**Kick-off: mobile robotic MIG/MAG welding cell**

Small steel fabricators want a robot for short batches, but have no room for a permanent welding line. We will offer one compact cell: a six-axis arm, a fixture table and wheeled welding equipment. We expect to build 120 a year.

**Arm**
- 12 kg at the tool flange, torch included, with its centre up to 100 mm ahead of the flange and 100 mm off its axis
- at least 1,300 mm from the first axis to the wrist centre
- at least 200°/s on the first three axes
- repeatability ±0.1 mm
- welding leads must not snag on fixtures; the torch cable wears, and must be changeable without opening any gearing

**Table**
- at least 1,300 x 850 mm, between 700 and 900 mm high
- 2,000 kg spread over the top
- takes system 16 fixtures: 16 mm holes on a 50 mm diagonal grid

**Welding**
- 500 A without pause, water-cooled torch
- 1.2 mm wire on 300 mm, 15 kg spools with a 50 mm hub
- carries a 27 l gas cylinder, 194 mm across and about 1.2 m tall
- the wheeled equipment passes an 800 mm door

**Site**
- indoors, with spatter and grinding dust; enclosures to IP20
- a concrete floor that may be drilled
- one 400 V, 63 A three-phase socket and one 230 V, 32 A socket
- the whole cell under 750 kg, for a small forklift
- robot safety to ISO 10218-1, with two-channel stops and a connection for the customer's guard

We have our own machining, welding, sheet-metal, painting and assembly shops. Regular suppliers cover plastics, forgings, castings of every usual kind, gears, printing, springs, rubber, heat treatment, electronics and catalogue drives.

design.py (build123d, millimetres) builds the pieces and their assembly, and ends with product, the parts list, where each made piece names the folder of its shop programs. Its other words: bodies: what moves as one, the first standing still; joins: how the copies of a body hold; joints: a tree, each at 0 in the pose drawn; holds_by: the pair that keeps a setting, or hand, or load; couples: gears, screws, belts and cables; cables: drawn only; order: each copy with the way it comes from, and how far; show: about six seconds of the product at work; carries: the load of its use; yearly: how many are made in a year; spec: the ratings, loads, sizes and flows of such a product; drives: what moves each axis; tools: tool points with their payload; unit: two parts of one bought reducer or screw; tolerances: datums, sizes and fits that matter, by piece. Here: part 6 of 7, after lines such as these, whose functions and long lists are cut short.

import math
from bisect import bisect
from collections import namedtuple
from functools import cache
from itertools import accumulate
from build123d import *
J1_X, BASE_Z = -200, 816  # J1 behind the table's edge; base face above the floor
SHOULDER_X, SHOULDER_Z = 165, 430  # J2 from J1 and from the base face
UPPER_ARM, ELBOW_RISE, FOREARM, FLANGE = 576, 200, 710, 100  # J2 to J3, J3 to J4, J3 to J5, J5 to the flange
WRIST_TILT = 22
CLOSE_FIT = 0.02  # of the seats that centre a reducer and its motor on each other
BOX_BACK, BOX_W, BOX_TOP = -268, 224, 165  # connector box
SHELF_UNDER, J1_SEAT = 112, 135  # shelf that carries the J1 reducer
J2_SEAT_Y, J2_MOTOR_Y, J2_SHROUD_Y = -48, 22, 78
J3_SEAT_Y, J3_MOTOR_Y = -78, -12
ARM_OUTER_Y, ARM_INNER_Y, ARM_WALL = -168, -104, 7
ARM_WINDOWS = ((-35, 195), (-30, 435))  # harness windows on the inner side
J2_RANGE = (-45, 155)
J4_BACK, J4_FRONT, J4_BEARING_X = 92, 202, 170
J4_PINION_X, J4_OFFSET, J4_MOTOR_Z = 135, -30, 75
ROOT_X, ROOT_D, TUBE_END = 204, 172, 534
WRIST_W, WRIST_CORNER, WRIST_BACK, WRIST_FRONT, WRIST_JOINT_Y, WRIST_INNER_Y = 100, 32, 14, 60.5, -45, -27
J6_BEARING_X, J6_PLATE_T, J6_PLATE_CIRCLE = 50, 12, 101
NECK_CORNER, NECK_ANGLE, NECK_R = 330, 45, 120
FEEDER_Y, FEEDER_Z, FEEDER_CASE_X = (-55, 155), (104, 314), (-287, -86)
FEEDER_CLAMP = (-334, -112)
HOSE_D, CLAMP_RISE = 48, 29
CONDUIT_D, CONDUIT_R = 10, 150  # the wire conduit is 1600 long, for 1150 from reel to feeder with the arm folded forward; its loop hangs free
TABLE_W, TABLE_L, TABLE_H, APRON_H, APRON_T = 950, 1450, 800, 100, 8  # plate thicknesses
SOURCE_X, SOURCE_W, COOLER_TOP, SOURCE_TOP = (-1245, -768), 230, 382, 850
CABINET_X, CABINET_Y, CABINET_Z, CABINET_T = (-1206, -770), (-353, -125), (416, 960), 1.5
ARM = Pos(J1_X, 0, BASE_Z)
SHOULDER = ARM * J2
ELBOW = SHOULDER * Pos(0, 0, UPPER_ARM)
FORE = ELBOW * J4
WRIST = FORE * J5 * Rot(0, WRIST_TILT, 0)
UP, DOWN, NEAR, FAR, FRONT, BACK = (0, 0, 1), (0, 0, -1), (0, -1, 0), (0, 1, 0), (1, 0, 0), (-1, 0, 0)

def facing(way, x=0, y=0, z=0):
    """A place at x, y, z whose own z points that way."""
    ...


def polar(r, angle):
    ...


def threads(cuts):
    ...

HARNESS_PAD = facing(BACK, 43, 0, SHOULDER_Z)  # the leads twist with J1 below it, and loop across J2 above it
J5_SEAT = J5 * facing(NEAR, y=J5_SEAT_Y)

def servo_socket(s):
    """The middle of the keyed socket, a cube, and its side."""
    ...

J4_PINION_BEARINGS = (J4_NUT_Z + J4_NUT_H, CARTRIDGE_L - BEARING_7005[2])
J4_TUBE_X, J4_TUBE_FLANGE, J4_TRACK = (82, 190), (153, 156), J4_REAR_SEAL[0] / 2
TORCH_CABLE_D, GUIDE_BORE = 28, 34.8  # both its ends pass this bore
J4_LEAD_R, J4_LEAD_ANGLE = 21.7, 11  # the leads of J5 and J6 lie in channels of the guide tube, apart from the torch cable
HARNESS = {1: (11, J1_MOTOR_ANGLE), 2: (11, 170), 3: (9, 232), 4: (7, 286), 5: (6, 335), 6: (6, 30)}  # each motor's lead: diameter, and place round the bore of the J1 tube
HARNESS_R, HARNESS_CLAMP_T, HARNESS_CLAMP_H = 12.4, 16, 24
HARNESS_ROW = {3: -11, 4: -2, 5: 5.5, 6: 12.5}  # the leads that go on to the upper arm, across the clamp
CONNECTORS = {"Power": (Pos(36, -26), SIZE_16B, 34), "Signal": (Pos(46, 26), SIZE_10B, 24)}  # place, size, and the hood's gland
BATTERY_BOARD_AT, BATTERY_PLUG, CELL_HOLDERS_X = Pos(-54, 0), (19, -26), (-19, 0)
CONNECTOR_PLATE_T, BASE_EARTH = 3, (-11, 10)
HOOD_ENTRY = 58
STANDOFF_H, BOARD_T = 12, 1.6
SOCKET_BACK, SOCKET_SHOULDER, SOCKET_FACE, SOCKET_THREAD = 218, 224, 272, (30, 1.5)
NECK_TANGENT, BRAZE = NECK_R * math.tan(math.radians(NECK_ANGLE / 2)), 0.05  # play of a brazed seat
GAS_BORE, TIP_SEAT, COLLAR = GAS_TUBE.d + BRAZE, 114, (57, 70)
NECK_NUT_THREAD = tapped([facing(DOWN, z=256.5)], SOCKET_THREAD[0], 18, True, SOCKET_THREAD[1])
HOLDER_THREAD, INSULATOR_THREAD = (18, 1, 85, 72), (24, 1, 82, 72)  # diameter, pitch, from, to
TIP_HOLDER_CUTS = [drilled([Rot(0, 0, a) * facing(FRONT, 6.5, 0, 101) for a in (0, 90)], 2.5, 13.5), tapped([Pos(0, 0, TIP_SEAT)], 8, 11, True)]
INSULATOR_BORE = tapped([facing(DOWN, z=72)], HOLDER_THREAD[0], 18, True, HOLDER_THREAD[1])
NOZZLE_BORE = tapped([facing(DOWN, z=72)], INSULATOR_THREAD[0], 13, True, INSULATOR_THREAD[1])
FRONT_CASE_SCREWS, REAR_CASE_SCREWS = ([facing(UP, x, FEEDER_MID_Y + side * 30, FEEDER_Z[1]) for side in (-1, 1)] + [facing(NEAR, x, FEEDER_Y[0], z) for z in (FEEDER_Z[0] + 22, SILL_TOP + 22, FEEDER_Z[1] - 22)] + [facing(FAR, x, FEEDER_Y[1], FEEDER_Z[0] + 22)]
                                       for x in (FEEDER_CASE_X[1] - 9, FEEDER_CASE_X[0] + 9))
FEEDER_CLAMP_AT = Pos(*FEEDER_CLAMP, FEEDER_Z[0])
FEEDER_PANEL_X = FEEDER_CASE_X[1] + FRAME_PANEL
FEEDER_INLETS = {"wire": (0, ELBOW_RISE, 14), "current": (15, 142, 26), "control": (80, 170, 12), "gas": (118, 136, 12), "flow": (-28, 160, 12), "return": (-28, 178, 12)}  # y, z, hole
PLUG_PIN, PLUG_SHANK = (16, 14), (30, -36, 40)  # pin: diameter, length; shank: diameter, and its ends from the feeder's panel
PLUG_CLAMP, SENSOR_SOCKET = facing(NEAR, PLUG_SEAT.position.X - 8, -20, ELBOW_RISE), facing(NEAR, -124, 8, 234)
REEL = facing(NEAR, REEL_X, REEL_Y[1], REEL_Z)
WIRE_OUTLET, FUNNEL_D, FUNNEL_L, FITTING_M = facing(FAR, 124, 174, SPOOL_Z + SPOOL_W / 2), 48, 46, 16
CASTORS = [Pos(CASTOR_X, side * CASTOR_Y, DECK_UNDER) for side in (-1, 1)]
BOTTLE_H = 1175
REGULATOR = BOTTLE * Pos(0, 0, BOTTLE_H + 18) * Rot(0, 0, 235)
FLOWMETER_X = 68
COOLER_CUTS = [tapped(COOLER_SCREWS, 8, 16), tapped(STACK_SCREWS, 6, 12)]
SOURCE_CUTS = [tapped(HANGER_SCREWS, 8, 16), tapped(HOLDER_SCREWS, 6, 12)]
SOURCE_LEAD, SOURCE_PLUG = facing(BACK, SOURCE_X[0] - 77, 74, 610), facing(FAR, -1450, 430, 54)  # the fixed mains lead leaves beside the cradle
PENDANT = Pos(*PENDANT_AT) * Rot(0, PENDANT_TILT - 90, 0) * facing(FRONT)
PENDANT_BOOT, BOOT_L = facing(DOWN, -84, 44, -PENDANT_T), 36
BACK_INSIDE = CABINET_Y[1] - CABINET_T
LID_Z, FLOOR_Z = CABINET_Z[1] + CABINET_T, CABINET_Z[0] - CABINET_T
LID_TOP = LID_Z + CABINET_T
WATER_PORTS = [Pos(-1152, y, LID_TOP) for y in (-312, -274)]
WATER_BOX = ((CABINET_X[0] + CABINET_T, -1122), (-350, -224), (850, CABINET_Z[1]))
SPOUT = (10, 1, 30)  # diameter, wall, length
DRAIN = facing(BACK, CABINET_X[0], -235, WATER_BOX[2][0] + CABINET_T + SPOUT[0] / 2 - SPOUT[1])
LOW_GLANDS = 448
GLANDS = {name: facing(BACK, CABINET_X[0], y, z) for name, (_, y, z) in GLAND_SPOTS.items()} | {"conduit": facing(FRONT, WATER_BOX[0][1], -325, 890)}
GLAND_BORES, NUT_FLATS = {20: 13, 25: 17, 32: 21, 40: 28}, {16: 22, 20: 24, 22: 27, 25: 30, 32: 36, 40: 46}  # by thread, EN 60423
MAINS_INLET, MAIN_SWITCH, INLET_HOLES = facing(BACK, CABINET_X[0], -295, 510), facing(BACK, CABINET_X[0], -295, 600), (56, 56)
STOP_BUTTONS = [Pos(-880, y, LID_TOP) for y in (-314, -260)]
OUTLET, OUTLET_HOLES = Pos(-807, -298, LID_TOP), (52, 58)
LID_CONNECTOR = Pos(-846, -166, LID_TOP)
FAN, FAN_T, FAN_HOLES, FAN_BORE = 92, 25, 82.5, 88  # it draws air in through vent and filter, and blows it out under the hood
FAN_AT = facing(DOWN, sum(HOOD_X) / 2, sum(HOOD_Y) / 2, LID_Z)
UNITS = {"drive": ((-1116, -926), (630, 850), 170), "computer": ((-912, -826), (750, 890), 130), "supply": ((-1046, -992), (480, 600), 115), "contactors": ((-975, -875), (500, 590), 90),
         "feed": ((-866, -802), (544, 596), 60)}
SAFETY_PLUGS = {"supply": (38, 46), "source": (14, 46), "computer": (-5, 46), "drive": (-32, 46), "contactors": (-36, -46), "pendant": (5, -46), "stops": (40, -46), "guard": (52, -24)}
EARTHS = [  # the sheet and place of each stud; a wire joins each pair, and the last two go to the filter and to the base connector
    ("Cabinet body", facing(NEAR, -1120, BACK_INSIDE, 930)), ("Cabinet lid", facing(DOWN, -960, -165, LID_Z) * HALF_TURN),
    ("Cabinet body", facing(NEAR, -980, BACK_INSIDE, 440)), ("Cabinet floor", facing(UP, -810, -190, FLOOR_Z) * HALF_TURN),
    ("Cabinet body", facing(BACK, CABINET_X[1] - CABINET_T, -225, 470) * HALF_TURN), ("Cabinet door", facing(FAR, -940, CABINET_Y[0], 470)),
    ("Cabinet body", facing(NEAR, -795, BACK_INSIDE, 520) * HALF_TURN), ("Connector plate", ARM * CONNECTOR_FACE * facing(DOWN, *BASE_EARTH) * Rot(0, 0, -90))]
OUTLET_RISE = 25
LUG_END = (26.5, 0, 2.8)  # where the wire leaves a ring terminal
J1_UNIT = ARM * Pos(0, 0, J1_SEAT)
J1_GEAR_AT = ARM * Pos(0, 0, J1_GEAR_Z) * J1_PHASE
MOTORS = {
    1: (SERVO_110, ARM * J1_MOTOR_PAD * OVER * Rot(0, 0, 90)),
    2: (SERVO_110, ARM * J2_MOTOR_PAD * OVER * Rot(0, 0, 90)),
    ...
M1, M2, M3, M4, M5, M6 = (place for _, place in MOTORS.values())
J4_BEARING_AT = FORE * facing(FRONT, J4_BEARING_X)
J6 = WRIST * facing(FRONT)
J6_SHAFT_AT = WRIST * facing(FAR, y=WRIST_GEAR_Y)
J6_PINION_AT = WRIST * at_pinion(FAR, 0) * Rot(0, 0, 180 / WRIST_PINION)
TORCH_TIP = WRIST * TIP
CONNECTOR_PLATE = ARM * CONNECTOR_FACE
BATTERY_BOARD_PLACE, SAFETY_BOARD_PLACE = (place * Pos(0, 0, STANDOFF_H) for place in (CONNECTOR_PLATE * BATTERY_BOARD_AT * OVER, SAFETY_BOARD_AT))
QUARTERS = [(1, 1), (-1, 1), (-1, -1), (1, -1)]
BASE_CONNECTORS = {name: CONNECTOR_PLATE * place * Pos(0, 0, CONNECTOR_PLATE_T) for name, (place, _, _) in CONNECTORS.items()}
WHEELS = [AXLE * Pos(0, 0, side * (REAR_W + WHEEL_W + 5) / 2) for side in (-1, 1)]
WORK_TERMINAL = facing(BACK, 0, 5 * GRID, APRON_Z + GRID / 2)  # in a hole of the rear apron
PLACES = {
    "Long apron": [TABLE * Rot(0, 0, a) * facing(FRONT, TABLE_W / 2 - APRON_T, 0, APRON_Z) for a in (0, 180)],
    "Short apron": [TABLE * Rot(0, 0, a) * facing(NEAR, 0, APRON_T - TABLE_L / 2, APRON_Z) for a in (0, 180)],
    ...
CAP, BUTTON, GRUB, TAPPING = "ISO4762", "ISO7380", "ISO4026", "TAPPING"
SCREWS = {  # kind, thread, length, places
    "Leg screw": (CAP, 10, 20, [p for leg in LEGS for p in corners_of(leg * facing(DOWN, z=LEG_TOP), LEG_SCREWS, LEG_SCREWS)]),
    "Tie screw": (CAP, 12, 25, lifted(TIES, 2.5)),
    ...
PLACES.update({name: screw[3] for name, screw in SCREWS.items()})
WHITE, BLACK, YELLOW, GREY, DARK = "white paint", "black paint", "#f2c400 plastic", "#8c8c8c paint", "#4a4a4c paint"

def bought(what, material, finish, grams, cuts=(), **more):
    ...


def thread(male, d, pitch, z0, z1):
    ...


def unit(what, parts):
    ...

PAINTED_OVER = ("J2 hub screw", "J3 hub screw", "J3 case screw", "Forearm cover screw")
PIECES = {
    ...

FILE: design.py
    **unit("torch water cooler 1.5 kW with pump, tank, radiator and fan", {
        "Cooler case": ("steel", DARK, 14000, COOLER_CUTS), "Cooler bezel": ("ABS", YELLOW, 400), "Cooler grille": ("ABS", "#333333 plastic", 200), "Cooler panel": ("steel", DARK, 200), "Cooler rear": ("ABS", YELLOW, 400)}),
    **unit("MIG/MAG inverter welding source 500 A at 100%, 3 x 400 V, with robot fieldbus and enable input", {
        "Source case": ("steel", DARK, 42000, SOURCE_CUTS), "Source bezel": ("ABS", YELLOW, 900), "Source grille": ("ABS", "#333333 plastic", 300), "Source panel": ("glass", "#55565a plastic", 400),
        "Terminal panel": ("steel", DARK, 600), "Source rear": ("ABS", YELLOW, 900)}),
    **unit("teach pendant 24 V with Ethernet, touch screen and reset button; mode key, enabling switch and emergency stop in two channels", {
        "Pendant shell": ("ABS", YELLOW, 700), "Pendant face": ("ABS", "#3a3a3c plastic", 200), "Pendant screen": ("glass", "#77787c plastic", 65), "Pendant boot": ("TPE", "black plastic", 12),
        "Emergency stop button": ("ABS", "#d8202a plastic", 30)}),
    **{name: bought(what, "aluminium", finish, grams) for name, what, finish, grams in (
        ("Servo drive", "six-axis servo drive 230 V 6 kW with two-channel safe torque off, brake outputs, brake resistor and fan", "aluminium", 7500), ("Motion computer", "motion controller 24 V 30 W with Ethernet and fieldbus", DARK, 1400),
        ("Power supply", "power supply 230 V to 24 V 10 A", "aluminium", 900), ("Contactor pair", "two contactors 40 A, three poles, mirror contacts, coils 24 V, with breaker 32 A and mains filter", "#d0d0d0 plastic", 1100),
        ("Feed controller", "DC motor controller 24 V 10 A with fieldbus, encoder and switch inputs and a valve output", DARK, 200))},
    "Cabinet spacer": bought("spacer sleeve 8.4 x 18 x 10", "aluminium", "aluminium", 5),
    **{f"Water {n} coupling": bought("water quick coupling, bulkhead M16", "brass", finish, 50, threads=thread(True, 16, 1.5, 0, -14)) for n, finish in (("supply", "#2f6fc4 plastic"), ("return", "#c8323c plastic"))},
    "Cabinet stop button": bought("mushroom stop button M22, latching, two channels, 24 V", "PA6", "#c8323c plastic", 40, threads=thread(True, 22, 1.5, 0, -14)),
    "Work terminal": bought("welding table earth terminal 500 A, M16", "brass", "brass", 190, threads=thread(True, 16, 1.5, 0, -14)),
    **{f"M{m} gland": bought(f"cable gland M{m} x 1.5", "PA6", "black plastic", m, threads=thread(True, m, 1.5, 0, -14)) for m in GLAND_BORES},
    **{name: bought(f"panel nut M{m} x 1.5", "brass", "brass", m // 2, threads=thread(False, m, 1.5, 0, 5)) for name, m in (("Button nut", 22), ("Coupling nut", 16), ("Terminal nut", 16), ("Conduit fitting nut", FITTING_M), *((f"M{m} gland nut", m) for m in GLAND_BORES))},
    **unit("axial fan 92 x 92 x 25 with closed corners, 24 V 3 W, 87 m3/h", {"Fan frame": ("PBT", "black plastic", 60), "Fan rotor": ("PBT", "black plastic", 34)}),
    "Earth stud": {"bought": "STUD M6x16"}, "Earth lug": bought("crimp ring terminal M6, 4-6 mm2", "copper", "tin", 2), "Earth nut": {"bought": "ISO7040 M6"},
    **{name: {"bought": f"{kind} {'' if kind == TAPPING else 'M'}{m}x{length}", **({"finish": WHITE if name in PAINTED_OVER else "blackened steel"} if kind == CAP else {})} for name, (kind, m, length, _) in SCREWS.items()},
}
PIECES["Bottle valve"]["threads"] = [{"male": True, "d": 22, "pitch": 1.814, "from": [30, 0, 0], "to": [16, 0, 0]}, *thread(True, 25, 1.814, -18, -40)]  # DIN 477 no. 6, and the stem 25E
PIECES["J4 hypoid pinion"]["threads"] = thread(True, 25, 1.5, 6, J4_PINION_BEARINGS[0] + 1)
PIECES["Tip holder"]["threads"] = thread(True, *HOLDER_THREAD) + threads(TIP_HOLDER_CUTS)
PIECES["Nozzle insulator"]["threads"] = thread(True, *INSULATOR_THREAD) + threads([INSULATOR_BORE])
PIECES["Gas nozzle"]["threads"] = threads([NOZZLE_BORE])
PIECES["Neck nut"]["threads"] = threads([NECK_NUT_THREAD])
PIECES["Gas bottle"]["threads"] = thread(False, 25, 1.814, BOTTLE_H, BOTTLE_H - 26)
PIECES["Regulator"]["threads"] = [{"male": False, "d": 22, "pitch": 1.814, "from": [18, 0, 0], "to": [30, 0, 0]}]


def copies(*names):
    """All copies of these pieces; a name that ends in a number is one copy."""
    return [c for n in names for c in ([n] if n not in PIECES else [f"{n}-{k + 1}" for k in range(len(PLACES.get(n, [n])))])]


def motor(n, rotor=False):
    return [f"J{n} motor {part}" for part in ("case", "stator", "brake", "encoder") + ("rotor",) * rotor]


def rings(name):
    return f"{name} outer ring", f"{name} inner ring"


def way(place, sign=1):
    return [round(sign * v, 6) + 0.0 for v in Plane(place).z_dir]


def point(place, x=0, y=0, z=0):
    return [round(v, 3) for v in (place * Pos(x, y, z)).position]


def in_line(face, reducer, motor_pad, servo, *seats):
    """A reducer's seat and face are the datums; the motor's bore runs true to them."""
    skin = point(face, (reducer.body + CLOSE_FIT) / 2, 0, -6)
    return {"general": "ISO 2768-mK", "datums": [point(face, reducer.body / 2 + 3), skin],
            "features": [{"at": skin, "size": "H7"}, {"at": point(motor_pad, (servo.pilot + CLOSE_FIT) / 2, 0, -6), "size": "H7", "position": 0.03}, *({"at": at, "size": "H7"} for at in seats)]}


def hinge(name, on, moves, place, span=None, axis=None):
    return {"name": name, "type": "hinge", "on": on, "moves": moves, "at": point(place), "axis": list(axis or way(place)), **({"range": span} if span else {})}


def put(names, source=UP, travel=150, **more):
    return {"put": [c for n in ([names] if isinstance(names, str) else names) for c in copies(n)], "from": list(source), "travel": travel, **more}


def drive(name, only=slice(None), travel=None):
    """Screws, plugs and nuts go in along their own axes, one step for each direction."""
    steps = {}
    for copy, place in list(zip(copies(name), PLACES[name]))[only]:
        steps.setdefault(tuple(way(place)), []).append(copy)
    return [put(names, source, travel or (SCREWS[name][2] if name in SCREWS else 20) + 3) for source, names in steps.items()]


def group(name, *steps):
    return {"group": name, "steps": [s for step in steps for s in (step if isinstance(step, list) else [step])]}


def earthing(piece):
    """The studs on this piece, with their lugs and nuts."""
    return [put(f"Earth {part}-{k}", way(place, sign), 20) for k, (sheet, place) in enumerate(EARTHS, 1) if sheet == piece for part, sign in (("stud", -1), ("lug", 1), ("nut", 1))]


def wrist_drive(n, k):
    name = f"J{n} motor pulley"
    return group(f"J{n} motor", put(motor(n, True)), put(f"Motor plate-{k + 1}", NEAR, 50), drive("Wrist motor screw, thread lock", slice(4 * k, 4 * k + 4)), put(name, NEAR, 40), drive(name + " screw, thread lock", travel=20))


# The faces round the grease rooms (reducers, motors, hubs, covers) get liquid gasket, and the screws and plugs that reach into them thread sealant; neither is drawn
AHEAD, BEHIND, OUT = way(J6), way(J6, -1), way(TORCH_TIP)
ORDER = [
    group("leg frame", put("Table leg"), put("Long rail", UP, 500), put("Short rail", UP, 500), put("Leg plate"), put("Foot plate", DOWN, 20)),
    group("table top", put("Table top"), put("Long apron", DOWN), put("Short apron", DOWN), put("Cross rib", DOWN), put("Long rib", DOWN), put("Corner plate", DOWN)),
    group("pedestal", put("Pedestal plate"), put("Pedestal leg", DOWN, 20), put("Pedestal side", DOWN), put("Pedestal end", DOWN), put("Floor plate", DOWN, 20), put("Table dowel", FRONT, 30)),
    group("table", put("@leg frame"), put("@table top"), drive("Leg screw"), put("@pedestal", BACK), drive("Tie washer", travel=68), drive("Tie screw", travel=68), put("Foot lock nut", DOWN, 20), put("Levelling foot", DOWN, 80),
          put("Work terminal", BACK, 20), drive("Terminal nut")),
    put("@table"),
    *({"put": copies(name), "path": [[0, 0, -APRON_H - 15], [0, -300, 0]]} for name in ("Base cover", "Base cover screw")),  # in between the pedestal's legs, and up
    put("Base dowel", UP, 30),
    group("J1 reducer", put(["J1 reducer case", "J1 reducer carrier", "J1 reducer sleeve"]), put("J1 centre gear"), drive("Centre gear screw, thread lock")),
    group("connector plate", put("Connector plate"), earthing("Connector plate"), *(put([f"{name} connector", f"{name} hood"], BACK) for name in CONNECTORS), drive("Base connector screw"), put("Battery board spacer", FRONT), drive("Battery spacer screw"), put("Battery board", FRONT), drive("Battery board screw")),
    group("pedestal unit", put("Turret"), put("J1 seal", UP, 20), put("@J1 reducer", DOWN), drive("J1 case screw"), put("Base", DOWN, 250), drive("Carrier screw"), put("J1 tube seal", DOWN, 10), put("J1 cable tube", DOWN, 300), drive("J1 tube screw")),
    put("@pedestal unit"), *drive("Anchor screw"), *drive("Base plug"), *drive("Turret grease plug"), put("Harness clamp", BACK, 20), *drive("Harness clamp screw"),
    put("@connector plate", BACK), *drive("Connector plate screw"),
    put("J1 stop sleeve", BACK, 60), *drive("J1 stop screw, thread lock"),
    group("J1 motor", put(motor(1, True)), put("J1 pinion", DOWN, 40), put("J1 pinion washer", DOWN, 10), drive("J1 pinion screw, thread lock")),
    put("@J1 motor"), *drive("J1 motor screw"),
    *(group(f"J{n} motor", put(motor(n, True)), put(f"J{n} reducer input gear", NEAR, 40), drive(f"J{n} input screw, thread lock")) for n in (2, 3)),
    put(["J2 reducer case", "J2 reducer output"], NEAR), *drive("J2 case screw"), put("@J2 motor", FAR), *drive("J2 motor screw"),
    group("upper arm", put("Upper arm"), drive("Arm grommet"), drive("Arm grease plug"), put(["J2 stop sleeve", "J3 stop sleeve"], FAR, 25), drive("J2 stop screw, thread lock"), drive("J3 stop screw, thread lock")),
    put("@upper arm", NEAR), *drive("J2 hub screw"),
    group("J4 retainer", put("J4 retaining ring"), put("J4 seal", FRONT, 20)),
    group("elbow", put("Elbow housing"), drive("Elbow grease plug"), put(["J3 reducer case", "J3 reducer output"], NEAR), drive("J3 case screw"), put("@J3 motor", FAR), drive("J3 motor screw"),
          put(rings("J4 bearing"), FRONT, 50), put("@J4 retainer", FRONT, 50), drive("J4 ring screw")),
    put("@elbow", FAR), *drive("J3 hub screw"),
    group("J6 output", put("Hollow flange"), put(rings("J6 bearing"), BEHIND, 50), put("J6 ring gear", BEHIND, 40), drive("J6 gear screw, thread lock")),
    group("J6 pinion", put("J6 hypoid pinion"), put("J6 pinion shim", FAR, 20), put(rings("Far pinion bearing"), FAR, 20), put("J6 pinion washer", FAR, 10), drive("J6 pinion screw, thread lock")),
    group("J6 retainer", put("J6 bearing plate"), put("J6 front seal", AHEAD, 15)),
    group("wrist", put("Wrist body"), put("J6 rear seal", AHEAD, 60), put("Near pinion bearing", NEAR, 30), put("@J6 pinion", FAR, 110), put("Pinion cap", FAR, 10), drive("Pinion cap screw, thread lock"), drive("Wrist grease plug"),
          put("Pinion key", NEAR, 20), put("J6 spur pinion", NEAR, 20), put("Wrist dowel", NEAR, 15), put("@J6 output", AHEAD, 60), put("@J6 retainer", AHEAD, 60), drive("J6 plate screw")),
    wrist_drive(5, 0), wrist_drive(6, 1),
    group("liner", put("Forearm liner"), put("Liner seal", FRONT, 15)),
    # The outer bearing is pressed in with the input's back on a tube, and the J6 shaft with that bearing's inner ring on one. The side plate goes on by its bearing's inner ring, with the shaft's end on the anvil.
    group("J5 reducer", put(["J5 reducer case", "J5 reducer output", "J5 reducer input"]), put(rings("Outer shaft bearing"), NEAR, 30), put("J6 shaft", FAR, 100)),
    group("side plate", put("Wrist side plate"), put(rings("Inner shaft bearing"), FAR, 10)),
    group("forearm", put("Forearm"), put("J4 seal ring", BACK, 40), put("@liner", FRONT, 600),
          put("@J5 reducer", NEAR, 60), drive("J5 case screw"), put("@side plate", FAR, 30), drive("J5 output screw, thread lock"),
          put("J6 shaft gear", FAR, 20), put("Cross pin", AHEAD, 45), put("@wrist", FAR, 40), drive("Wrist screw"),
          put("J5 driven pulley", NEAR, 40), drive("J5 driven pulley screw, thread lock", travel=20), put("@J5 motor", NEAR, 70), {"put": ["J5 belt-1"], "in_place": "wound"},
          put("Shaft key", AHEAD, 5), put("J6 driven pulley", NEAR, 30), drive("J6 driven pulley screw, thread lock", travel=35), put("@J6 motor", NEAR, 70), {"put": ["J6 belt-1"], "in_place": "wound"},
          drive("Motor plate screw, thread lock")),  # each belt is slipped on with its motor pushed forward in the slots, and then tightened
    put("@forearm", FRONT, 50), put("J4 gear shim", BACK), put("J4 ring gear", BACK), put("J4 seal tube", BACK), *drive("J4 gear screw, thread lock"),
    group("J4 pinion", put("J4 hypoid pinion"), put(rings("Upper pinion bearing"), DOWN, 60), put("J4 pinion cartridge", DOWN, 70), put(rings("Lower pinion bearing"), DOWN, 40), put("J4 pinion nut", DOWN, 30), put("J4 pinion shim", UP, 110)),
    group("J4 motor", put(motor(4, True)), put("@J4 pinion", UP, 40)),
    put("@J4 motor", DOWN, 220), *drive("J4 motor screw", travel=200),
    group("J4 cover", put("Elbow rear cover"), put("J4 rear seal", BACK, 15)),
    put("@J4 cover", BACK, 25), *drive("Rear cover screw"), put("J4 guide tube", BACK),
    put(["Rear forearm cover", "Front forearm cover"], NEAR, 60), *drive("Forearm cover screw"),
    group("feeder front", put("Feeder front frame"), drive("Frame insert", slice(len(FRONT_CASE_SCREWS)), 5), put("Control socket", BACK, 40), drive("Socket screw")),
    group("feeder rear", put("Feeder rear frame"), drive("Frame insert", slice(len(FRONT_CASE_SCREWS), None), 5)),
    group("wire drive", put("Drive insulator"), put("Feed drive"), drive("Feed drive screw, thread lock")),
    group("feeder", put("Feeder plate"), put("@wire drive"), drive("Insulator screw"), drive("Insulator nut"), put(["Gas valve", "Feeder hose clamp"]), drive("Feeder clamp screw, thread lock"), drive("Gas valve screw"),
          put("@feeder front", UP, 250), put("@feeder rear", UP, 250), drive("Frame screw"), drive("Frame nut")),
    put("@feeder", UP, 250), *drive("Feeder plate screw, thread lock"),
    {"put": copies("Cable guard"), "path": [[36, 0, 0], [0, -200, 0]]}, {"put": copies("Torch plug"), "path": [[670, 0, 0], [0, 150, 0]]}, *drive("Plug clamp screw"), put("Sensor plug", NEAR, 10),
    put(["Feeder door", "Feeder sill"], NEAR, 20), put("Feeder cover", UP, 250), *drive("Feeder case screw"),
    group("reel case", put("Reel case"), put("Reel outlet", way(ARM * REEL * WIRE_OUTLET), 100), drive("Reel outlet screw"), drive("Reel outlet nut"),
          put("Conduit fitting nut", way(ARM * REEL * facing(FRONT)), 35), put("Conduit fitting", UP, 20)),
    group("reel", put("Reel post"), put("Reel pad", NEAR, 250), put("@reel case", NEAR, 250), put("Reel axle", NEAR), drive("Reel axle screw, thread lock"), put("Reel brake washer-1", NEAR, 250), put("Wire spool", NEAR, 250),
          put("Reel brake washer-2", NEAR, 20), put("Reel brake spring", NEAR, 20), put("Reel lid", NEAR, 250), put("Reel lid washer", NEAR, 10), drive("Reel lid screw")),
    put("@reel", BACK, 400), *drive("Post screw, thread lock"),
    *(step for k in (0, 1) for step in (group(f"hose holder {k + 1}", put(f"Hose bracket-{k + 1}"), put(f"Arm hose clamp-{k + 1}", NEAR, 20), drive("Arm clamp screw", slice(2 * k, 2 * k + 2))), put(f"@hose holder {k + 1}", NEAR, 50))),
    *drive("Bracket screw, thread lock"),
    put("Tool pin", AHEAD, 15), put("Torch adaptor", AHEAD, 20), *drive("Adaptor screw"), put("Collision sensor", AHEAD, 40), *drive("Sensor screw, thread lock"),
    group("torch socket", put("Torch socket"), {"put": copies("Socket seal"), "in_place": "opened"}, put("Torch body", AHEAD, 70), put("Socket nut", AHEAD, 25)),
    put("Sensor dowel", AHEAD, 15), put("@torch socket", AHEAD, 20), *drive("Torch body screw, thread lock"),
    group("neck", put("Swan neck"), put(["Gas tube", "Water tube"], DOWN, 10, turn={"at": point(WRIST, NECK_CORNER - NECK_TANGENT, 0, -NECK_R), "axis": list(FAR), "angle": 62}), put("Neck nipple", BEHIND, 20), put("Tip holder", OUT, 50),
          put("Neck pin", BEHIND, 40), {"put": copies("Neck sleeve"), "along": "Swan neck-1"}, {"put": copies("Neck nut"), "along": "Neck sleeve-1"}),
    put("@neck", AHEAD, 35), put("Contact tip", OUT, 15), put("Nozzle insulator", OUT, 90), put("Gas nozzle", OUT, 80),
    group("cabinet", put("Cabinet body"), put("Water box", UP, 120), put("Door rail", NEAR, 20), put("Drain spout", BACK, 10), put("Filter frame", BACK, 20), put("Water box seal", UP, 10),
          drive("Clinch nut", travel=5), earthing("Cabinet body"), *(drive(f"M{m} gland{nut}") for m in GLAND_BORES for nut in ("", " nut")),
          put("Inlet gasket", BACK, 5), put("Mains inlet", BACK, 40), drive("Inlet screw", travel=120), put("Main switch", FRONT, 120), put("Switch handle", BACK, 15),
          put(["Servo drive", "Motion computer", "Power supply", "Contactor pair", "Feed controller"], NEAR, 250), drive("Unit screw"), put("Safety board spacer", NEAR), drive("Safety spacer screw"),
          put("Safety board", NEAR, 250), drive("Safety board screw"), {"put": copies("Filter mat"), "path": [[0, -92, 0], [-30, 0, 0], [0, -150, 0]]}),
    group("lid", put("Cabinet lid"), put("Cabinet hood"), put("Hood end-1", FRONT, 10), put("Hood end-2", BACK, 10), earthing("Cabinet lid"), put(["Water supply coupling", "Water return coupling", "Cabinet stop button"], UP, 20), drive("Coupling nut"), drive("Button nut"),
          put(["Conduit outlet", "Lid connector"]), drive("Outlet screw"), drive("Lid connector screw"), put(["Fan frame", "Fan rotor"], DOWN, 20), drive("Fan screw")),
    *(group(part, put(f"Cabinet {part}"), earthing(f"Cabinet {part}")) for part in ("floor", "door")),
    group("cart", put("Cart deck"), put("Cart axle", NEAR, 600), put("Bottle cradle"), put("Cart handle", NEAR), put("Handle plug", UP, 20), put("Cart wheel-1", NEAR), put("Cart wheel-2", FAR), drive("Axle cap"),
          *(put([f"Castor {part}-{k}" for part in ("plate", "fork", "wheel")], DOWN, 20) for k in (1, 2)), drive("Castor screw"), drive("Castor nut"),
          put(["Cooler case", "Cooler bezel", "Cooler grille", "Cooler panel", "Cooler rear"]), drive("Cooler screw"),
          put(["Source case", "Source bezel", "Source grille", "Source panel", "Terminal panel", "Source rear"]), drive("Stack screw"), put("Pendant holder"), drive("Holder screw"),
          put("Cabinet spacer", NEAR, 20), put("@cabinet", NEAR), drive("Hanger screw", travel=260), put("@floor", DOWN, 40), put("@lid", UP, 40), drive("Rim screw"), put("@door", NEAR, 20), drive("Door screw"),
          put(["Pendant shell", "Pendant face", "Pendant screen", "Pendant boot", "Emergency stop button"], [round(v, 6) for v in Plane(PENDANT).y_dir], 80),
          put(["Gas bottle", "Bottle valve"], BACK, 250), {"put": copies("Bottle strap"), "in_place": "tied"}, put(["Regulator", "Gauge dial", "Flowmeter body", "Flow tube"], way(REGULATOR * facing(FRONT)), 20)),
    put("@cart", BACK, 300), put("Source plug"),
]
J1_RATIO, J2_RATIO, J3_RATIO, HYPOID_RATIO, J5_RATIO = 32.54, 121, 105, 50, 80
TORCH = ("Tool pin", "Torch adaptor", "Adaptor screw", "Collision sensor", "Sensor screw, thread lock", "Sensor dowel", "Torch body", "Torch body screw, thread lock", "Torch socket", "Socket seal", "Socket nut",
         "Swan neck", "Gas tube", "Water tube", "Neck sleeve", "Neck nipple", "Neck pin", "Neck nut", "Tip holder", "Nozzle insulator", "Gas nozzle", "Contact tip")
FEEDER = ("Feeder plate", "Feeder plate screw, thread lock", "Feeder cover", "Feeder door", "Feeder sill", "Frame nut", "Frame insert", "Feeder case screw", "Feeder front frame", "Feeder rear frame", "Frame screw", "Feed drive",
          "Feed drive screw, thread lock", "Drive insulator", "Insulator screw", "Insulator nut", "Gas valve", "Gas valve screw", "Torch plug", "Plug clamp screw", "Cable guard", "Sensor plug",
          "Control socket", "Socket screw", "Feeder hose clamp", "Feeder clamp screw, thread lock")


def on(body, frame, *points):
    """Corners (x, y, z) of a cable's way, or places (x, y, z, heading) that it passes, in a frame."""
    return [(body, (frame * Pos(p[:3])).position, (frame * Pos(p[3])).position - frame.position if p[3:] else None) for p in points]


def socket(n, body, heading):
    """The end of a lead that goes into a motor's socket this way."""
    servo, place = MOTORS[n]
    at, side = servo_socket(servo)
    return [(body, (place * Pos(at)).position - Vector(heading) * side / 2, Vector(heading))]


def cable(d, *runs, finish="black rubber", bend=3.9):
    """Corners are rounded with bend x d."""
    points, through = [p for run in runs for p in run], []
    for k, (body, at, heading) in enumerate(points):
        before, after = ((b[1] - a[1]).normalized() if a is not b else None for a, b in ((points[max(k - 1, 0)], points[k]), (points[k], points[min(k + 1, len(points) - 1)])))
        if heading is not None or before is None or after is None:
            through.append((body, at, next(v for v in (heading, before, after) if v is not None)))
        else:
            reach = bend * d * math.tan(math.radians(before.get_angle(after)) / 2)
            through += [(body, at - before * reach, before), (body, at + after * reach, after)] if reach > 2 else [(body, at, before + after)]
    return {"d": d, "finish": finish, "through": [[body, [round(v, 1) for v in at], [round(v, 3) for v in heading.normalized()]] for body, at, heading in through]}


def in_cell(*points):
    return on("cell", Location(), *points)


def up_the_base(n, y):
    """From its pins in the power connector, under the shelf and loosely up the J1 tube, where it twists."""
    u, v = polar(HARNESS_R, HARNESS[n][1])
    floor = 60 - u
    return on("cell", ARM, (BOX_BACK - CONNECTOR_PLATE_T, y, POWER_Z, FRONT), (-170, v + 26, floor, (1, -0.25, 0)), (-58, v, floor, FRONT), (u, v, SHELF_UNDER + 2, UP)) + on("turret", ARM, (u, v, 284, UP))


def up_the_arm(n, u, v):
    """Through the clamp on the turret, in a loop that lasts for the whole range of J2, and up inside the arm."""
    (x0, z0), (x1, z1) = ARM_WINDOWS
    x, y, top = HARNESS_PAD.position.X - HARNESS_CLAMP_T / 2, HARNESS_ROW[n], J2_LOOP + u
    return (on("turret", ARM, *((x, y, z, UP) for z in (SHOULDER_Z - HARNESS_CLAMP_H / 2, SHOULDER_Z + HARNESS_CLAMP_H / 2, top)))
            + on("upper arm", SHOULDER, (x0 + u - 4, v - 60, top - SHOULDER_Z, DOWN), (x0 + u, v - 60, z0 + v), (x0 + u, v - 140, z0 + v), (x1 + u, v - 140, z1 - v), (x1 + u, ARM_INNER_Y + 12, z1 - v, FAR))
            + on("elbow", ELBOW, (u - 170, v + 10, -130, (-0.5, 0.8, 0.3))))


def through_j4(side):
    """With a loop behind the cover, which J4 winds round the torch cable."""
    y, z = polar(J4_LEAD_R, J4_LEAD_ANGLE * side)
    return (on("elbow", ELBOW, (-110, 120 + 5 * side, 20, (0.7, 0.3, 0.6)), (-10, 124 + 5 * side, 66, FRONT), (40 + 4 * side, 136, 130, (0, 0.2, 1)), (36 + 4 * side, 146, 204, UP), (36 + 4 * side, 100, 250, NEAR))
            + on("forearm", FORE, (40, 52, z + 8, (0.2, -1, -0.7)), (J4_TUBE_X[0] - 5, y, z, FRONT), (ROOT_X + 8, y, z, FRONT)))


def gland(name, x):
    """Out of the cabinet's rear wall, and back to x."""
    _, y, z = GLANDS[name].position
    return in_cell((CABINET_X[0], y, z, BACK), (x, y, z))


def to_outlet(name, x, u, v):
    (_, y, z), (a, b, _) = GLANDS[name].position, OUTLET.position
    return in_cell((a + u, b + v, LID_TOP + OUTLET_RISE), (a + u, b + v, z), (x + 60, b + v, z), (x, y, z))


def into_feeder(name, u, v, x):
    y, z, _ = FEEDER_INLETS[name]
    return on("elbow", ELBOW, (FEEDER_CLAMP[0] + u, FEEDER_CLAMP[1] + 50, FEEDER_Z[0] + CLAMP_RISE + v), (FEEDER_CLAMP[0] + u, y, z), (x, y, z))


def through_clamp(place, body, sign=1):
    return on(body, place, *((0, sign * y, CLAMP_RISE, (0, sign, 0)) for y in (-31, 31)))


def off_board(board, plug, rise):
    return on("cell", board, (*plug, BOARD_T), (*plug, BOARD_T + rise))


def lug(k, heading):
    return on("cell", EARTHS[k][1], (*LUG_END, heading))


def to_pendant(d, u, *runs):
    """One of the two cables in the pendant's sheath."""
    _, y, z = GLANDS["pendant"].position
    return cable(d, *runs, in_cell((-1385 + u, y + u, z), (-1385 + u, -104 + u, 500), (-1350 + u, -104 + u, 892), (-1200, -104 + u, 892), (-1100, -104 + u, 858), (-960, -66 + u, 858)),
                 on("cell", PENDANT * PENDANT_BOOT, (u, 0, BOOT_L, DOWN)))


def to_base(name, d, x, y):
    up = BASE_CONNECTORS[name].position.Z
    hood = J1_X + BOX_BACK - CONNECTOR_PLATE_T - HOOD_ENTRY
    _, across, z = GLANDS[name.lower()].position
    return cable(d, in_cell((UNITS["drive"][0][0], across, z), (x, across, z), (x, y, z), (-1000, y, 300), (-660, y + 66, 300), (hood, y + 66, 500), (hood, y + 66, up), (hood, 102, up, NEAR)))


REAR, WIRE, EARTH_WIRE = SOURCE_X[0] - 48, "grey rubber", "#9ab82a rubber"
WELD_LEAD, WELD_BEND = 20, 3.3  # 120 mm2, for 500 A without a pause
POWER_Z, SIGNAL_Z = (place.position.Z - BASE_Z for place in BASE_CONNECTORS.values())
J2_LOOP = 790  # from the base face; the spiral guard round the leads in their loops is left out
CABLES = [
    # motor leads
    cable(HARNESS[1][0], up_the_base(1, 66), socket(1, "turret", UP)),
    cable(HARNESS[2][0], up_the_base(2, 52), on("turret", ARM, (-44, -4, 334, (-1, 0.2, 0.35)), (-85, 50, 344, FAR), (-96, 176, 344), (100, 158, 344)), socket(2, "turret", UP)),
    cable(HARNESS[3][0], up_the_base(3, 20), up_the_arm(3, -11, 0), on("elbow", ELBOW, (-170, 70, -50, (0.5, 0.5, 0.7))), socket(3, "elbow", FRONT)),
    cable(HARNESS[4][0], up_the_base(4, 10), up_the_arm(4, 0, 0), on("elbow", ELBOW, (-118, 108, 16, (0.7, 0.3, 0.6)), (-10, 108, 62, FRONT), (90, 66, 52, (1, -0.2, -0.2)), (J4_PINION_X, 58, 12, DOWN)), socket(4, "elbow", NEAR)),
    cable(HARNESS[5][0], up_the_base(5, 31), up_the_arm(5, 10, -4), through_j4(1), on("forearm", FORE, (240, 29, 12), (290, 14, 38), (400, -8, 36), (440, -29, 30)), socket(5, "forearm", FRONT)),
    cable(HARNESS[6][0], up_the_base(6, 40), up_the_arm(6, 10, 4), through_j4(-1), on("forearm", FORE, (240, 29, -4), (272, 25, 16), (305, -2, 28), (340, -29, 30)), socket(6, "forearm", FRONT)),
    cable(9, on("cell", ARM, (BOX_BACK - CONNECTOR_PLATE_T, 52, SIGNAL_Z, FRONT), (-170, 26, 60, (1, -0.25, 0))), finish=WIRE),  # the encoder cores, which part from the six leads here
    cable(3, off_board(BATTERY_BOARD_PLACE, BATTERY_PLUG, 26.4), on("cell", CONNECTOR_PLATE, (20, 26, -40), (20, 26, CONNECTOR_PLATE_T)), finish=WIRE),
    # dress pack, torch cable and wire conduit
    # From the outlet to the first clamp the pack is 1700 long, for 1560 with J1 and J2 at their ends
    cable(HOSE_D, on("cell", OUTLET, (-10, 0, OUTLET_RISE, FRONT), (36, 0, OUTLET_RISE, FRONT)), in_cell((-727, -297, 994, (0.96, 0, 0.27)), (-564, -400, 1113, (0.31, -0.74, 0.6))),
          on("turret", ARM, (163, -627, 515, (0.76, 0.34, -0.55)), (221, -466, 341, (-0.35, 0.78, -0.52)), (42, -272, 356, (-0.66, 0.41, 0.63))),
          through_clamp(PLACES["Arm hose clamp"][0], "upper arm"), through_clamp(PLACES["Arm hose clamp"][1], "upper arm"),
          on("upper arm", SHOULDER, (-98, -252, 634, (-0.3, -0.3, 1))), on("elbow", ELBOW, (-220, -304, 133, BACK), (-334, -196, 133, FAR)), through_clamp(ELBOW * FEEDER_CLAMP_AT, "elbow"),
          on("elbow", ELBOW * FEEDER_CLAMP_AT, (0, 52, CLAMP_RISE, FAR))),
    cable(TORCH_CABLE_D, on("elbow", FORE, (FEEDER_PANEL_X + PLUG_SHANK[2], 0, 0, FRONT), (J4_BEARING_X, 0, 0, FRONT)), on("forearm", FORE, (ROOT_X + 60, 0, 0, FRONT), (TUBE_END + 20, 0, 0, FRONT)),
          on("wrist", WRIST, (WRIST_BACK, 0, 0, FRONT)), on("flange", WRIST, (SOCKET_BACK, 0, 0, FRONT))),
    cable(CONDUIT_D, on("turret", ARM * REEL * WIRE_OUTLET, (0, 0, -14), (0, 0, 176)), on("turret", ARM, (-80, 310, 880)), on("upper arm", SHOULDER, (-565, 610, 330)),
          on("elbow", ELBOW, (-545, 450, 134), (-425, 0, ELBOW_RISE), (-245, 0, ELBOW_RISE)), bend=CONDUIT_R / CONDUIT_D),

    cable(3, on("elbow", FORE, (FEEDER_PANEL_X + PLUG_SHANK[2], 0, 11, FRONT), (J4_BEARING_X, 0, 11, FRONT)), on("forearm", FORE, (ROOT_X + 60, 0, 11, FRONT), (TUBE_END + 20, 0, 11, FRONT)),
          on("wrist", WRIST, (WRIST_BACK, 0, 11, FRONT)), on("flange", WRIST, (130, 0, 11, FRONT), (188, 0, 19.7, FRONT))),  # the collision sensor's pair, in the torch cable's sheath
    cable(4, on("flange", WRIST, (SOCKET_BACK, 0, 0), (NECK_CORNER, 0, 0)), on("flange", TORCH_TIP, (0, 0, TIP_SEAT - 10)), bend=NECK_R / 4),  # the wire's liner in the neck
    # in the feeder
    cable(WELD_LEAD, into_feeder("current", -12, 0, -245), bend=WELD_BEND),
    *(cable(8, into_feeder(name, 12, v, -128), on("elbow", FORE, (-92, *polar(15, angle)))) for name, v, angle in (("flow", -4, 255), ("return", 8, 218))),
    cable(3, on("elbow", FORE, (-92, *polar(PLUG_SHANK[0] / 2, 135)), (-92, -38, 34)), on("elbow", ELBOW * SENSOR_SOCKET, (0, 0, 46), (0, 0, 28)), finish=WIRE),  # the tail of the sensor's pair
    cable(8, into_feeder("control", 0, 12, -214), finish=WIRE),
    cable(8, into_feeder("gas", 2, -8, -270)),
    cable(6, on("elbow", ELBOW, (-240, 118, 122), (-112, 118, 122), (-122, 76, ELBOW_RISE), (-122, 22, ELBOW_RISE))),
    cable(4, on("elbow", ELBOW, (-214, 118, 172), (-242, 118, 172)), finish=WIRE),
    cable(5, on("elbow", ELBOW, (FEEDER_PANEL_X - 20, 96, 222), (-183, 96, 222), (-183, 96, 201)), finish=WIRE),
    # from the cabinet to arm, source, cooler, cylinder and pendant
    cable(25, on("cell", SOURCE_LEAD, (0, 0, 0), (0, 0, 82)), in_cell((-1404, 330, SOURCE_LEAD.position.Z)), on("cell", SOURCE_PLUG, (0, 0, -90), (0, 0, 0)), bend=3.2),  # 4 x 16 mm2
    to_base("Power", 22, -1322, 160), to_base("Signal", 14, -1348, 134),
    cable(8, in_cell((-835, -205, 750), (-835, -205, LOW_GLANDS)), gland("bus", -1352), in_cell((-1352, -30, LOW_GLANDS), (REAR, -30, LOW_GLANDS))),
    cable(6, off_board(SAFETY_BOARD_PLACE, SAFETY_PLUGS["source"], 66), in_cell((-846, -206, LOW_GLANDS), (-920, -160, LOW_GLANDS)), gland("enable", -1330), in_cell((-1330, -60, LOW_GLANDS), (REAR, -60, LOW_GLANDS))),
    to_pendant(8, -3, off_board(SAFETY_BOARD_PLACE, SAFETY_PLUGS["pendant"], 113), in_cell((-855, -253, LOW_GLANDS))),
    to_pendant(6, 4, in_cell((-880, -246, 750), (-880, -246, LOW_GLANDS))),
    cable(WELD_LEAD, to_outlet("current", -1140, 0, 11), gland("current", -1362), in_cell((-1362, 0, 490), (REAR, 0, 490)), bend=WELD_BEND),
    cable(8, to_outlet("gas", -1130, 15, -6), gland("gas", -1362), in_cell((-1362, 124, 535), (-1590, 124, 535), (-1612, 62, 720), (-1612, 62, 1250)), on("cell", REGULATOR, (FLOWMETER_X + 32, -8, -52, FAR))),
    *(cable(8, on("cell", port, (0, 0, -14), (0, 0, 875 - LID_TOP)), gland(name, -1262), in_cell((x, -200, 800), (x, -140, 400), (x, y, 300), (REAR + 8, y, 300)))
      for port, name, x, y in zip(WATER_PORTS, ("flow", "return"), (-1411, -1400), (-20, -70))),
    cable(WELD_LEAD, in_cell((REAR, 60, 430), (-1362, 60, 430), (-1362, 196, 400), (-1000, 196, 200), (-660, 230, 200), (-110, 250, 300)), on("cell", WORK_TERMINAL, (0, 0, 110), (0, 0, 30)), bend=WELD_BEND),  # work lead
    # in the cabinet
    *(cable(8, on("cell", port, (-8, 0, -11, BACK)), in_cell((-1194, (port.position.Y + y) / 2, 920, DOWN), (-1150, y, 890, FRONT), (-1090, y, 890), (-807, y + 16, 890), (-807, y + 16, LID_TOP + OUTLET_RISE)), bend=8.5)
      for port, y in zip(WATER_PORTS, (-329, -321))),
    cable(21, in_cell((WATER_BOX[0][1], -325, 890), (-1090, -325, 890), (-807, -309, 890), (-807, -309, LID_TOP + OUTLET_RISE)), bend=3.24, finish=WIRE),  # the conduit round both
    cable(10, on("cell", MAINS_INLET, (0, -24, -20), (0, -66, -20)), finish=WIRE),
    cable(10, on("cell", MAIN_SWITCH, (10, 20, -52), (10, 20, -281)), in_cell((-925, BACK_INSIDE - 90, 580)), finish=WIRE),
    *(cable(4, lug(k, FRONT), lug(k + 1, BACK), finish=EARTH_WIRE) for k in (0, 2, 4)),
    cable(4, lug(6, FRONT), in_cell((-875, -142, 520, BACK)), finish=EARTH_WIRE),
    cable(3, lug(7, FRONT), on("cell", CONNECTOR_PLATE, (BASE_EARTH[0], 50, -LUG_END[2]), (BASE_EARTH[0], 50, -28), (-2, -26, -28), (-2, -26, CONNECTOR_PLATE_T)), finish=EARTH_WIRE),
    *(cable(1.4, on("cell", FAN_AT, (FAN / 2, y, 6), (70, y, 6), (70, y, LID_Z - UNITS["drive"][1][1])), finish=colour, bend=8) for y, colour in ((-20, "red rubber"), (-23, "black rubber"))),
    cable(5, off_board(SAFETY_BOARD_PLACE, SAFETY_PLUGS["guard"], 26), in_cell((-808, -166, 860), (-790, -166, 900), (-826, -166, 930)), on("cell", LID_CONNECTOR, (20, 0, 0)), finish=WIRE),
    cable(5, off_board(SAFETY_BOARD_PLACE, SAFETY_PLUGS["stops"], 132), in_cell((-820, -272, 780), (-885, -272, 900)), on("cell", STOP_BUTTONS[1], (-5, 0, -14)), finish=WIRE),
    cable(5, on("cell", STOP_BUTTONS[1], (4, -3, -14), (4, -3, -40)), on("cell", STOP_BUTTONS[0], (4, 3, -40), (4, 3, -14)), finish=WIRE),
    cable(10, in_cell((-950, -180, 590), (-950, -180, 630)), finish=WIRE),
    cable(6, in_cell((-975, -180, 540), (-992, -180, 540)), finish=WIRE),
    cable(6, in_cell((-992, -160, 570), (-975, -160, 570)), finish=WIRE),  # 24 V to the contactors' third poles
    cable(6, in_cell((-1020, -180, UNITS["supply"][1][1]), (-1020, -180, UNITS["drive"][1][0])), finish=WIRE),  # 24 V to the drive, 2 x 1.5 mm2, for its logic, the brakes and the fan
    cable(SPOUT[0] + 4, on("cell", DRAIN, (0, 0, SPOUT[2] - CABINET_T), (0, 0, 94)), in_cell((CABINET_X[0] - 94, DRAIN.position.Y, 300)), finish=WIRE),  # the drain hose of the water box
    cable(6, in_cell((-926, -200, 820), (-912, -200, 820)), finish=WIRE),
    cable(5, in_cell((-992, -226, 596), (-870, -226, 596), (-870, -226, 750)), finish=WIRE),
    cable(5, off_board(SAFETY_BOARD_PLACE, SAFETY_PLUGS["supply"], 56), in_cell((-822, -196, 596), (-992, -196, 596)), finish=WIRE),
    cable(6, off_board(SAFETY_BOARD_PLACE, SAFETY_PLUGS["contactors"], 40), in_cell((-896, -180, 590)), finish=WIRE),
    cable(5, off_board(SAFETY_BOARD_PLACE, SAFETY_PLUGS["drive"], 40), in_cell((-926, -180, 718)), finish=WIRE),
    cable(4, off_board(SAFETY_BOARD_PLACE, SAFETY_PLUGS["computer"], 40), in_cell((-865, -180, 750)), finish=WIRE),
    cable(5, in_cell((-875, -160, 570), (-866, -160, 570)), finish=WIRE),
    cable(5, in_cell((-834, -222, 750), (-834, -222, 560), (-834, BACK_INSIDE - 60, 560)), finish=WIRE),
    cable(8, in_cell((-812, BACK_INSIDE - 60, 570), (-821, -294, 570)), on("cell", OUTLET, (-14, 4, OUTLET_RISE)), finish=WIRE),
]
WELDING = 0.7
SEAM = [((-19, 11, 44, -25, -17.5, -16.5), 1.4), ((-20, 20.5, 43.5, -25, -24.5, -21), 0.5), ((-10, 16.5, 48, -12.5, -25, -11.5), WELDING), ((0, 15.5, 49.5, 0, -25, 0), WELDING),
        ((10, 16.5, 48, 12.5, -25, 11.5), WELDING), ((20, 20.5, 43.5, 25, -24.5, 21), WELDING), ((19, 11, 44, 25, -17.5, 16.5), 0.4), ((0, 0, 0, 0, 0, 0), 1.3)]
product = {
    "name": "Six-axis robotic MIG/MAG welding cell with fixture table and welding cart",
    "yearly": 120,
    "pieces": PIECES,
    "bodies": {
        "cell": copies("Table top", "Base"),  # and the cart, which rolls but is parked while the arm works
        "turret": copies("Turret", "Turret grease plug", "Harness clamp", "Harness clamp screw", "J1 seal", "J1 reducer case", "J1 case screw", *motor(1), "J1 motor screw", "J2 reducer case", "J2 case screw", *motor(2), "J2 motor screw",
                         "Reel post", "Post screw, thread lock", "Reel pad", "Reel case", "Reel lid", "Reel axle", "Reel axle screw, thread lock", "Reel brake washer", "Reel brake spring", "Reel lid washer", "Reel lid screw",
                         "Reel outlet", "Reel outlet screw", "Reel outlet nut", "Conduit fitting", "Conduit fitting nut"),
        "J1 input": copies("J1 reducer sleeve", "J1 centre gear", "Centre gear screw, thread lock"),
        "J1 rotor": copies("J1 motor rotor", "J1 pinion", "J1 pinion washer", "J1 pinion screw, thread lock"),
        "J2 rotor": copies("J2 motor rotor", "J2 reducer input gear", "J2 input screw, thread lock"),
        "spool": copies("Wire spool"),
        "fan": copies("Fan rotor"),
        "upper arm": copies("Upper arm", "Arm grommet", "Arm grease plug", "J2 reducer output", "J2 hub screw", "J3 reducer output", "J3 hub screw", "J2 stop sleeve", "J2 stop screw, thread lock", "J3 stop sleeve", "J3 stop screw, thread lock",
                            "Hose bracket", "Bracket screw, thread lock", "Arm hose clamp", "Arm clamp screw"),
        "elbow": copies("Elbow housing", "Elbow grease plug", "J3 reducer case", "J3 case screw", *motor(3), "J3 motor screw", *motor(4), "J4 motor screw", "J4 pinion cartridge", "J4 pinion shim", "Lower pinion bearing outer ring",
                        "Upper pinion bearing outer ring", "J4 bearing outer ring", "J4 retaining ring", "J4 ring screw", "J4 seal", "Elbow rear cover", "Rear cover screw", "J4 rear seal", *FEEDER),
        "J3 rotor": copies("J3 motor rotor", "J3 reducer input gear", "J3 input screw, thread lock"),
        "J4 rotor": copies("J4 motor rotor", "J4 hypoid pinion", "J4 pinion nut", "Lower pinion bearing inner ring", "Upper pinion bearing inner ring"),
        "forearm": copies("Forearm", "J4 bearing inner ring", "J4 ring gear", "J4 gear screw, thread lock", "Rear forearm cover", "Front forearm cover", "Forearm cover screw", *motor(5), *motor(6), "Motor plate", "Wrist motor screw, thread lock",
                          "Motor plate screw, thread lock", "J5 belt", "J6 belt", "J5 reducer case", "J5 case screw", "J4 gear shim", "J4 seal tube", "J4 guide tube", "J4 seal ring", "Forearm liner", "Liner seal"),
        "J5 rotor": copies("J5 motor rotor", "J5 motor pulley", "J5 motor pulley screw, thread lock"),
        "J5 input": copies("J5 reducer input", "J5 driven pulley", "J5 driven pulley screw, thread lock", "Outer shaft bearing outer ring"),
        "J6 rotor": copies("J6 motor rotor", "J6 motor pulley", "J6 motor pulley screw, thread lock"),
        "wrist": copies("Wrist body", "Wrist side plate", "Wrist screw", "Wrist dowel", "J5 reducer output", "J5 output screw, thread lock", "Inner shaft bearing outer ring", "Near pinion bearing",
                        "Far pinion bearing outer ring", "Pinion cap", "Pinion cap screw, thread lock", "Wrist grease plug", "J6 bearing outer ring", "J6 bearing plate", "J6 plate screw", "J6 rear seal", "J6 front seal"),
        "J6 shaft": copies("J6 shaft", "J6 shaft gear", "Cross pin", "Shaft key", "J6 driven pulley", "J6 driven pulley screw, thread lock", "Inner shaft bearing inner ring", "Outer shaft bearing inner ring"),
        "J6 pinion": copies("J6 hypoid pinion", "J6 spur pinion", "Pinion key", "J6 pinion shim", "Far pinion bearing inner ring", "J6 pinion washer", "J6 pinion screw, thread lock"),
        "flange": copies("Hollow flange", "J6 bearing inner ring", "J6 ring gear", "J6 gear screw, thread lock", *TORCH),
        **{f"{part} {k}".lower(): [f"{part}-{k}"] for part in ("Cart wheel", "Castor fork", "Castor wheel") for k in (1, 2)},
    },
    "joins": [
        # MAG fillet welds
        *[["Table top-1", c, "weld"] for c in copies("Long apron", "Short apron", "Long rib", "Cross rib")],
        *[[f"Corner plate-{k + 1}", c, "weld"] for k, (u, v) in enumerate(QUARTERS) for c in (f"Long apron-{1 if u > 0 else 2}", f"Short apron-{2 if v > 0 else 1}", f"Long rib-{2 if u > 0 else 1}", f"Cross rib-{2 if v > 0 else 1}")],
        *[[f"Table leg-{k + 1}", c, "weld"] for k, (u, v) in enumerate(QUARTERS) for c in (f"Leg plate-{k + 1}", f"Foot plate-{k + 1}", f"Long rail-{1 if u > 0 else 2}", f"Short rail-{1 if v > 0 else 2}")],
        *[["Pedestal plate-1", c, "weld"] for c in copies("Pedestal leg", "Pedestal side", "Pedestal end")],
        *[[a, b, "weld"] for a in copies("Pedestal side") for b in copies("Pedestal end")],
        *[["Floor plate-1", c, "weld"] for c in copies("Pedestal leg")],
        ["Cart deck-1", "Cart axle-1", "weld"], ["Cart deck-1", "Bottle cradle-1", "weld"], ["Bottle cradle-1", "Cart handle-1", "weld"], ["Cabinet lid-1", "Cabinet hood-1", "weld"],
        *[[a, b, "weld"] for a in copies("Cabinet hood", "Cabinet lid") for b in copies("Hood end")], *[["Cabinet body-1", c, "weld"] for c in copies("Water box", "Door rail", "Drain spout", "Filter frame")],
        *[[f"{sheet}-1", stud, "press"] for (sheet, _), stud in zip(EARTHS, copies("Earth stud"))],  # self-clinching, and masked from the powder
        *[[a, b, "solder"] for a in copies("Swan neck", "Gas tube") for b in copies("Tip holder", "Neck nipple")], ["Water tube-1", "Neck nipple-1", "solder"],  # silver-brazed with a flame
        ["Swan neck-1", "Neck sleeve-1", "glue"], ["J4 seal tube-1", "J4 guide tube-1", "glue"],
        ["Forearm-1", "J4 seal ring-1", "glue"], ["Forearm-1", "Forearm liner-1", "glue"], ["Forearm liner-1", "Liner seal-1", "glue"], ["Water box-1", "Water box seal-1", "glue"],
        *[[f"Feeder {'front' if k < len(FRONT_CASE_SCREWS) else 'rear'} frame-1", c, "press"] for k, c in enumerate(copies("Frame insert"))],
        ["J6 hypoid pinion-1", "J6 spur pinion-1", "glue"],  # retaining compound besides the key
        *[[a, b, "press"] for piece, seats in (("Pedestal plate", ["Base dowel"]), ("Pedestal end-1", ["Table dowel"]), ("Wrist body", ["Wrist dowel", "Near pinion bearing", "J6 rear seal"]), ("Turret", ["J1 seal"]),
                                               ("J4 retaining ring", ["J4 seal"]), ("Elbow rear cover", ["J4 rear seal"]), ("J6 bearing plate", ["J6 front seal"]),
                                               ("J4 pinion cartridge", ["Lower pinion bearing outer ring", "Upper pinion bearing outer ring"]), ("J4 hypoid pinion", ["Upper pinion bearing inner ring"]),
                                               ("Wrist side plate", ["Inner shaft bearing outer ring"]), ("J5 reducer input", ["Outer shaft bearing outer ring"]),
                                               ("J6 shaft", ["Inner shaft bearing inner ring", "Outer shaft bearing inner ring", "Cross pin"]),
                                               ("J6 hypoid pinion", ["Far pinion bearing inner ring"]), ("Hollow flange", ["Tool pin"]), ("Collision sensor", ["Sensor dowel"]), ("Neck nipple", ["Neck pin"]),
                                               ("Cabinet body", ["Clinch nut"]), ("Cart axle", ["Axle cap"]), ("Cart handle", ["Handle plug"])) for a in copies(piece) for b in copies(*seats)],
        *[[a, b, "tie"] for a in copies("Bottle strap") for b in copies("Gas bottle", "Bottle cradle")],  # each strap is drawn tight by a cam buckle
        ["Gas bottle-1", "Cart deck-1", "rests"],
        ["Pendant shell-1", "Pendant holder-1", "rests"],  # it hangs by two studs in slots
    ],
    "joints": [
        hinge("J1", "cell", "turret", J1_UNIT, [-170, 170]),
        hinge("J2", "turret", "upper arm", SHOULDER * Pos(0, J2_SEAT_Y, 0), list(J2_RANGE), FAR),
        hinge("J3", "upper arm", "elbow", ELBOW * Pos(0, J3_SEAT_Y, 0), [-80, 80], FAR),
        hinge("J4", "elbow", "forearm", J4_BEARING_AT, [-165, 165]),
        hinge("J5", "forearm", "wrist", FORE * J5_SEAT, [-140 - WRIST_TILT, 140 - WRIST_TILT], FAR),
        hinge("J6", "wrist", "flange", J6 * Pos(0, 0, J6_BEARING_X), [-220, 220]),
        hinge("J1 input", "turret", "J1 input", J1_GEAR_AT),
        hinge("J1 rotor", "turret", "J1 rotor", M1, axis=UP),
        hinge("J2 rotor", "turret", "J2 rotor", M2, axis=FAR),
        hinge("J3 rotor", "elbow", "J3 rotor", M3, axis=FAR),
        hinge("J4 rotor", "elbow", "J4 rotor", M4),
        hinge("J5 input", "forearm", "J5 input", FORE * J5_SEAT, axis=FAR),
        hinge("J5 rotor", "forearm", "J5 rotor", M5, axis=FAR),
        hinge("J6 pinion", "wrist", "J6 pinion", J6_PINION_AT),
        hinge("J6 shaft", "wrist", "J6 shaft", J6_SHAFT_AT),
        hinge("J6 rotor", "forearm", "J6 rotor", M6, axis=FAR),
        {**hinge("spool", "turret", "spool", ARM * REEL), "holds_by": ["Reel brake washer-2", "Wire spool-1"]},
        hinge("fan", "cell", "fan", FAN_AT),
        *(joint for k in (1, 2) for joint in (hinge(f"cart wheel {k}", "cell", f"cart wheel {k}", WHEELS[k - 1]), hinge(f"castor {k}", "cell", f"castor fork {k}", CASTORS[k - 1]),
                                              hinge(f"castor wheel {k}", f"castor fork {k}", f"castor wheel {k}", PLACES["Castor wheel"][k - 1]))),
    ],
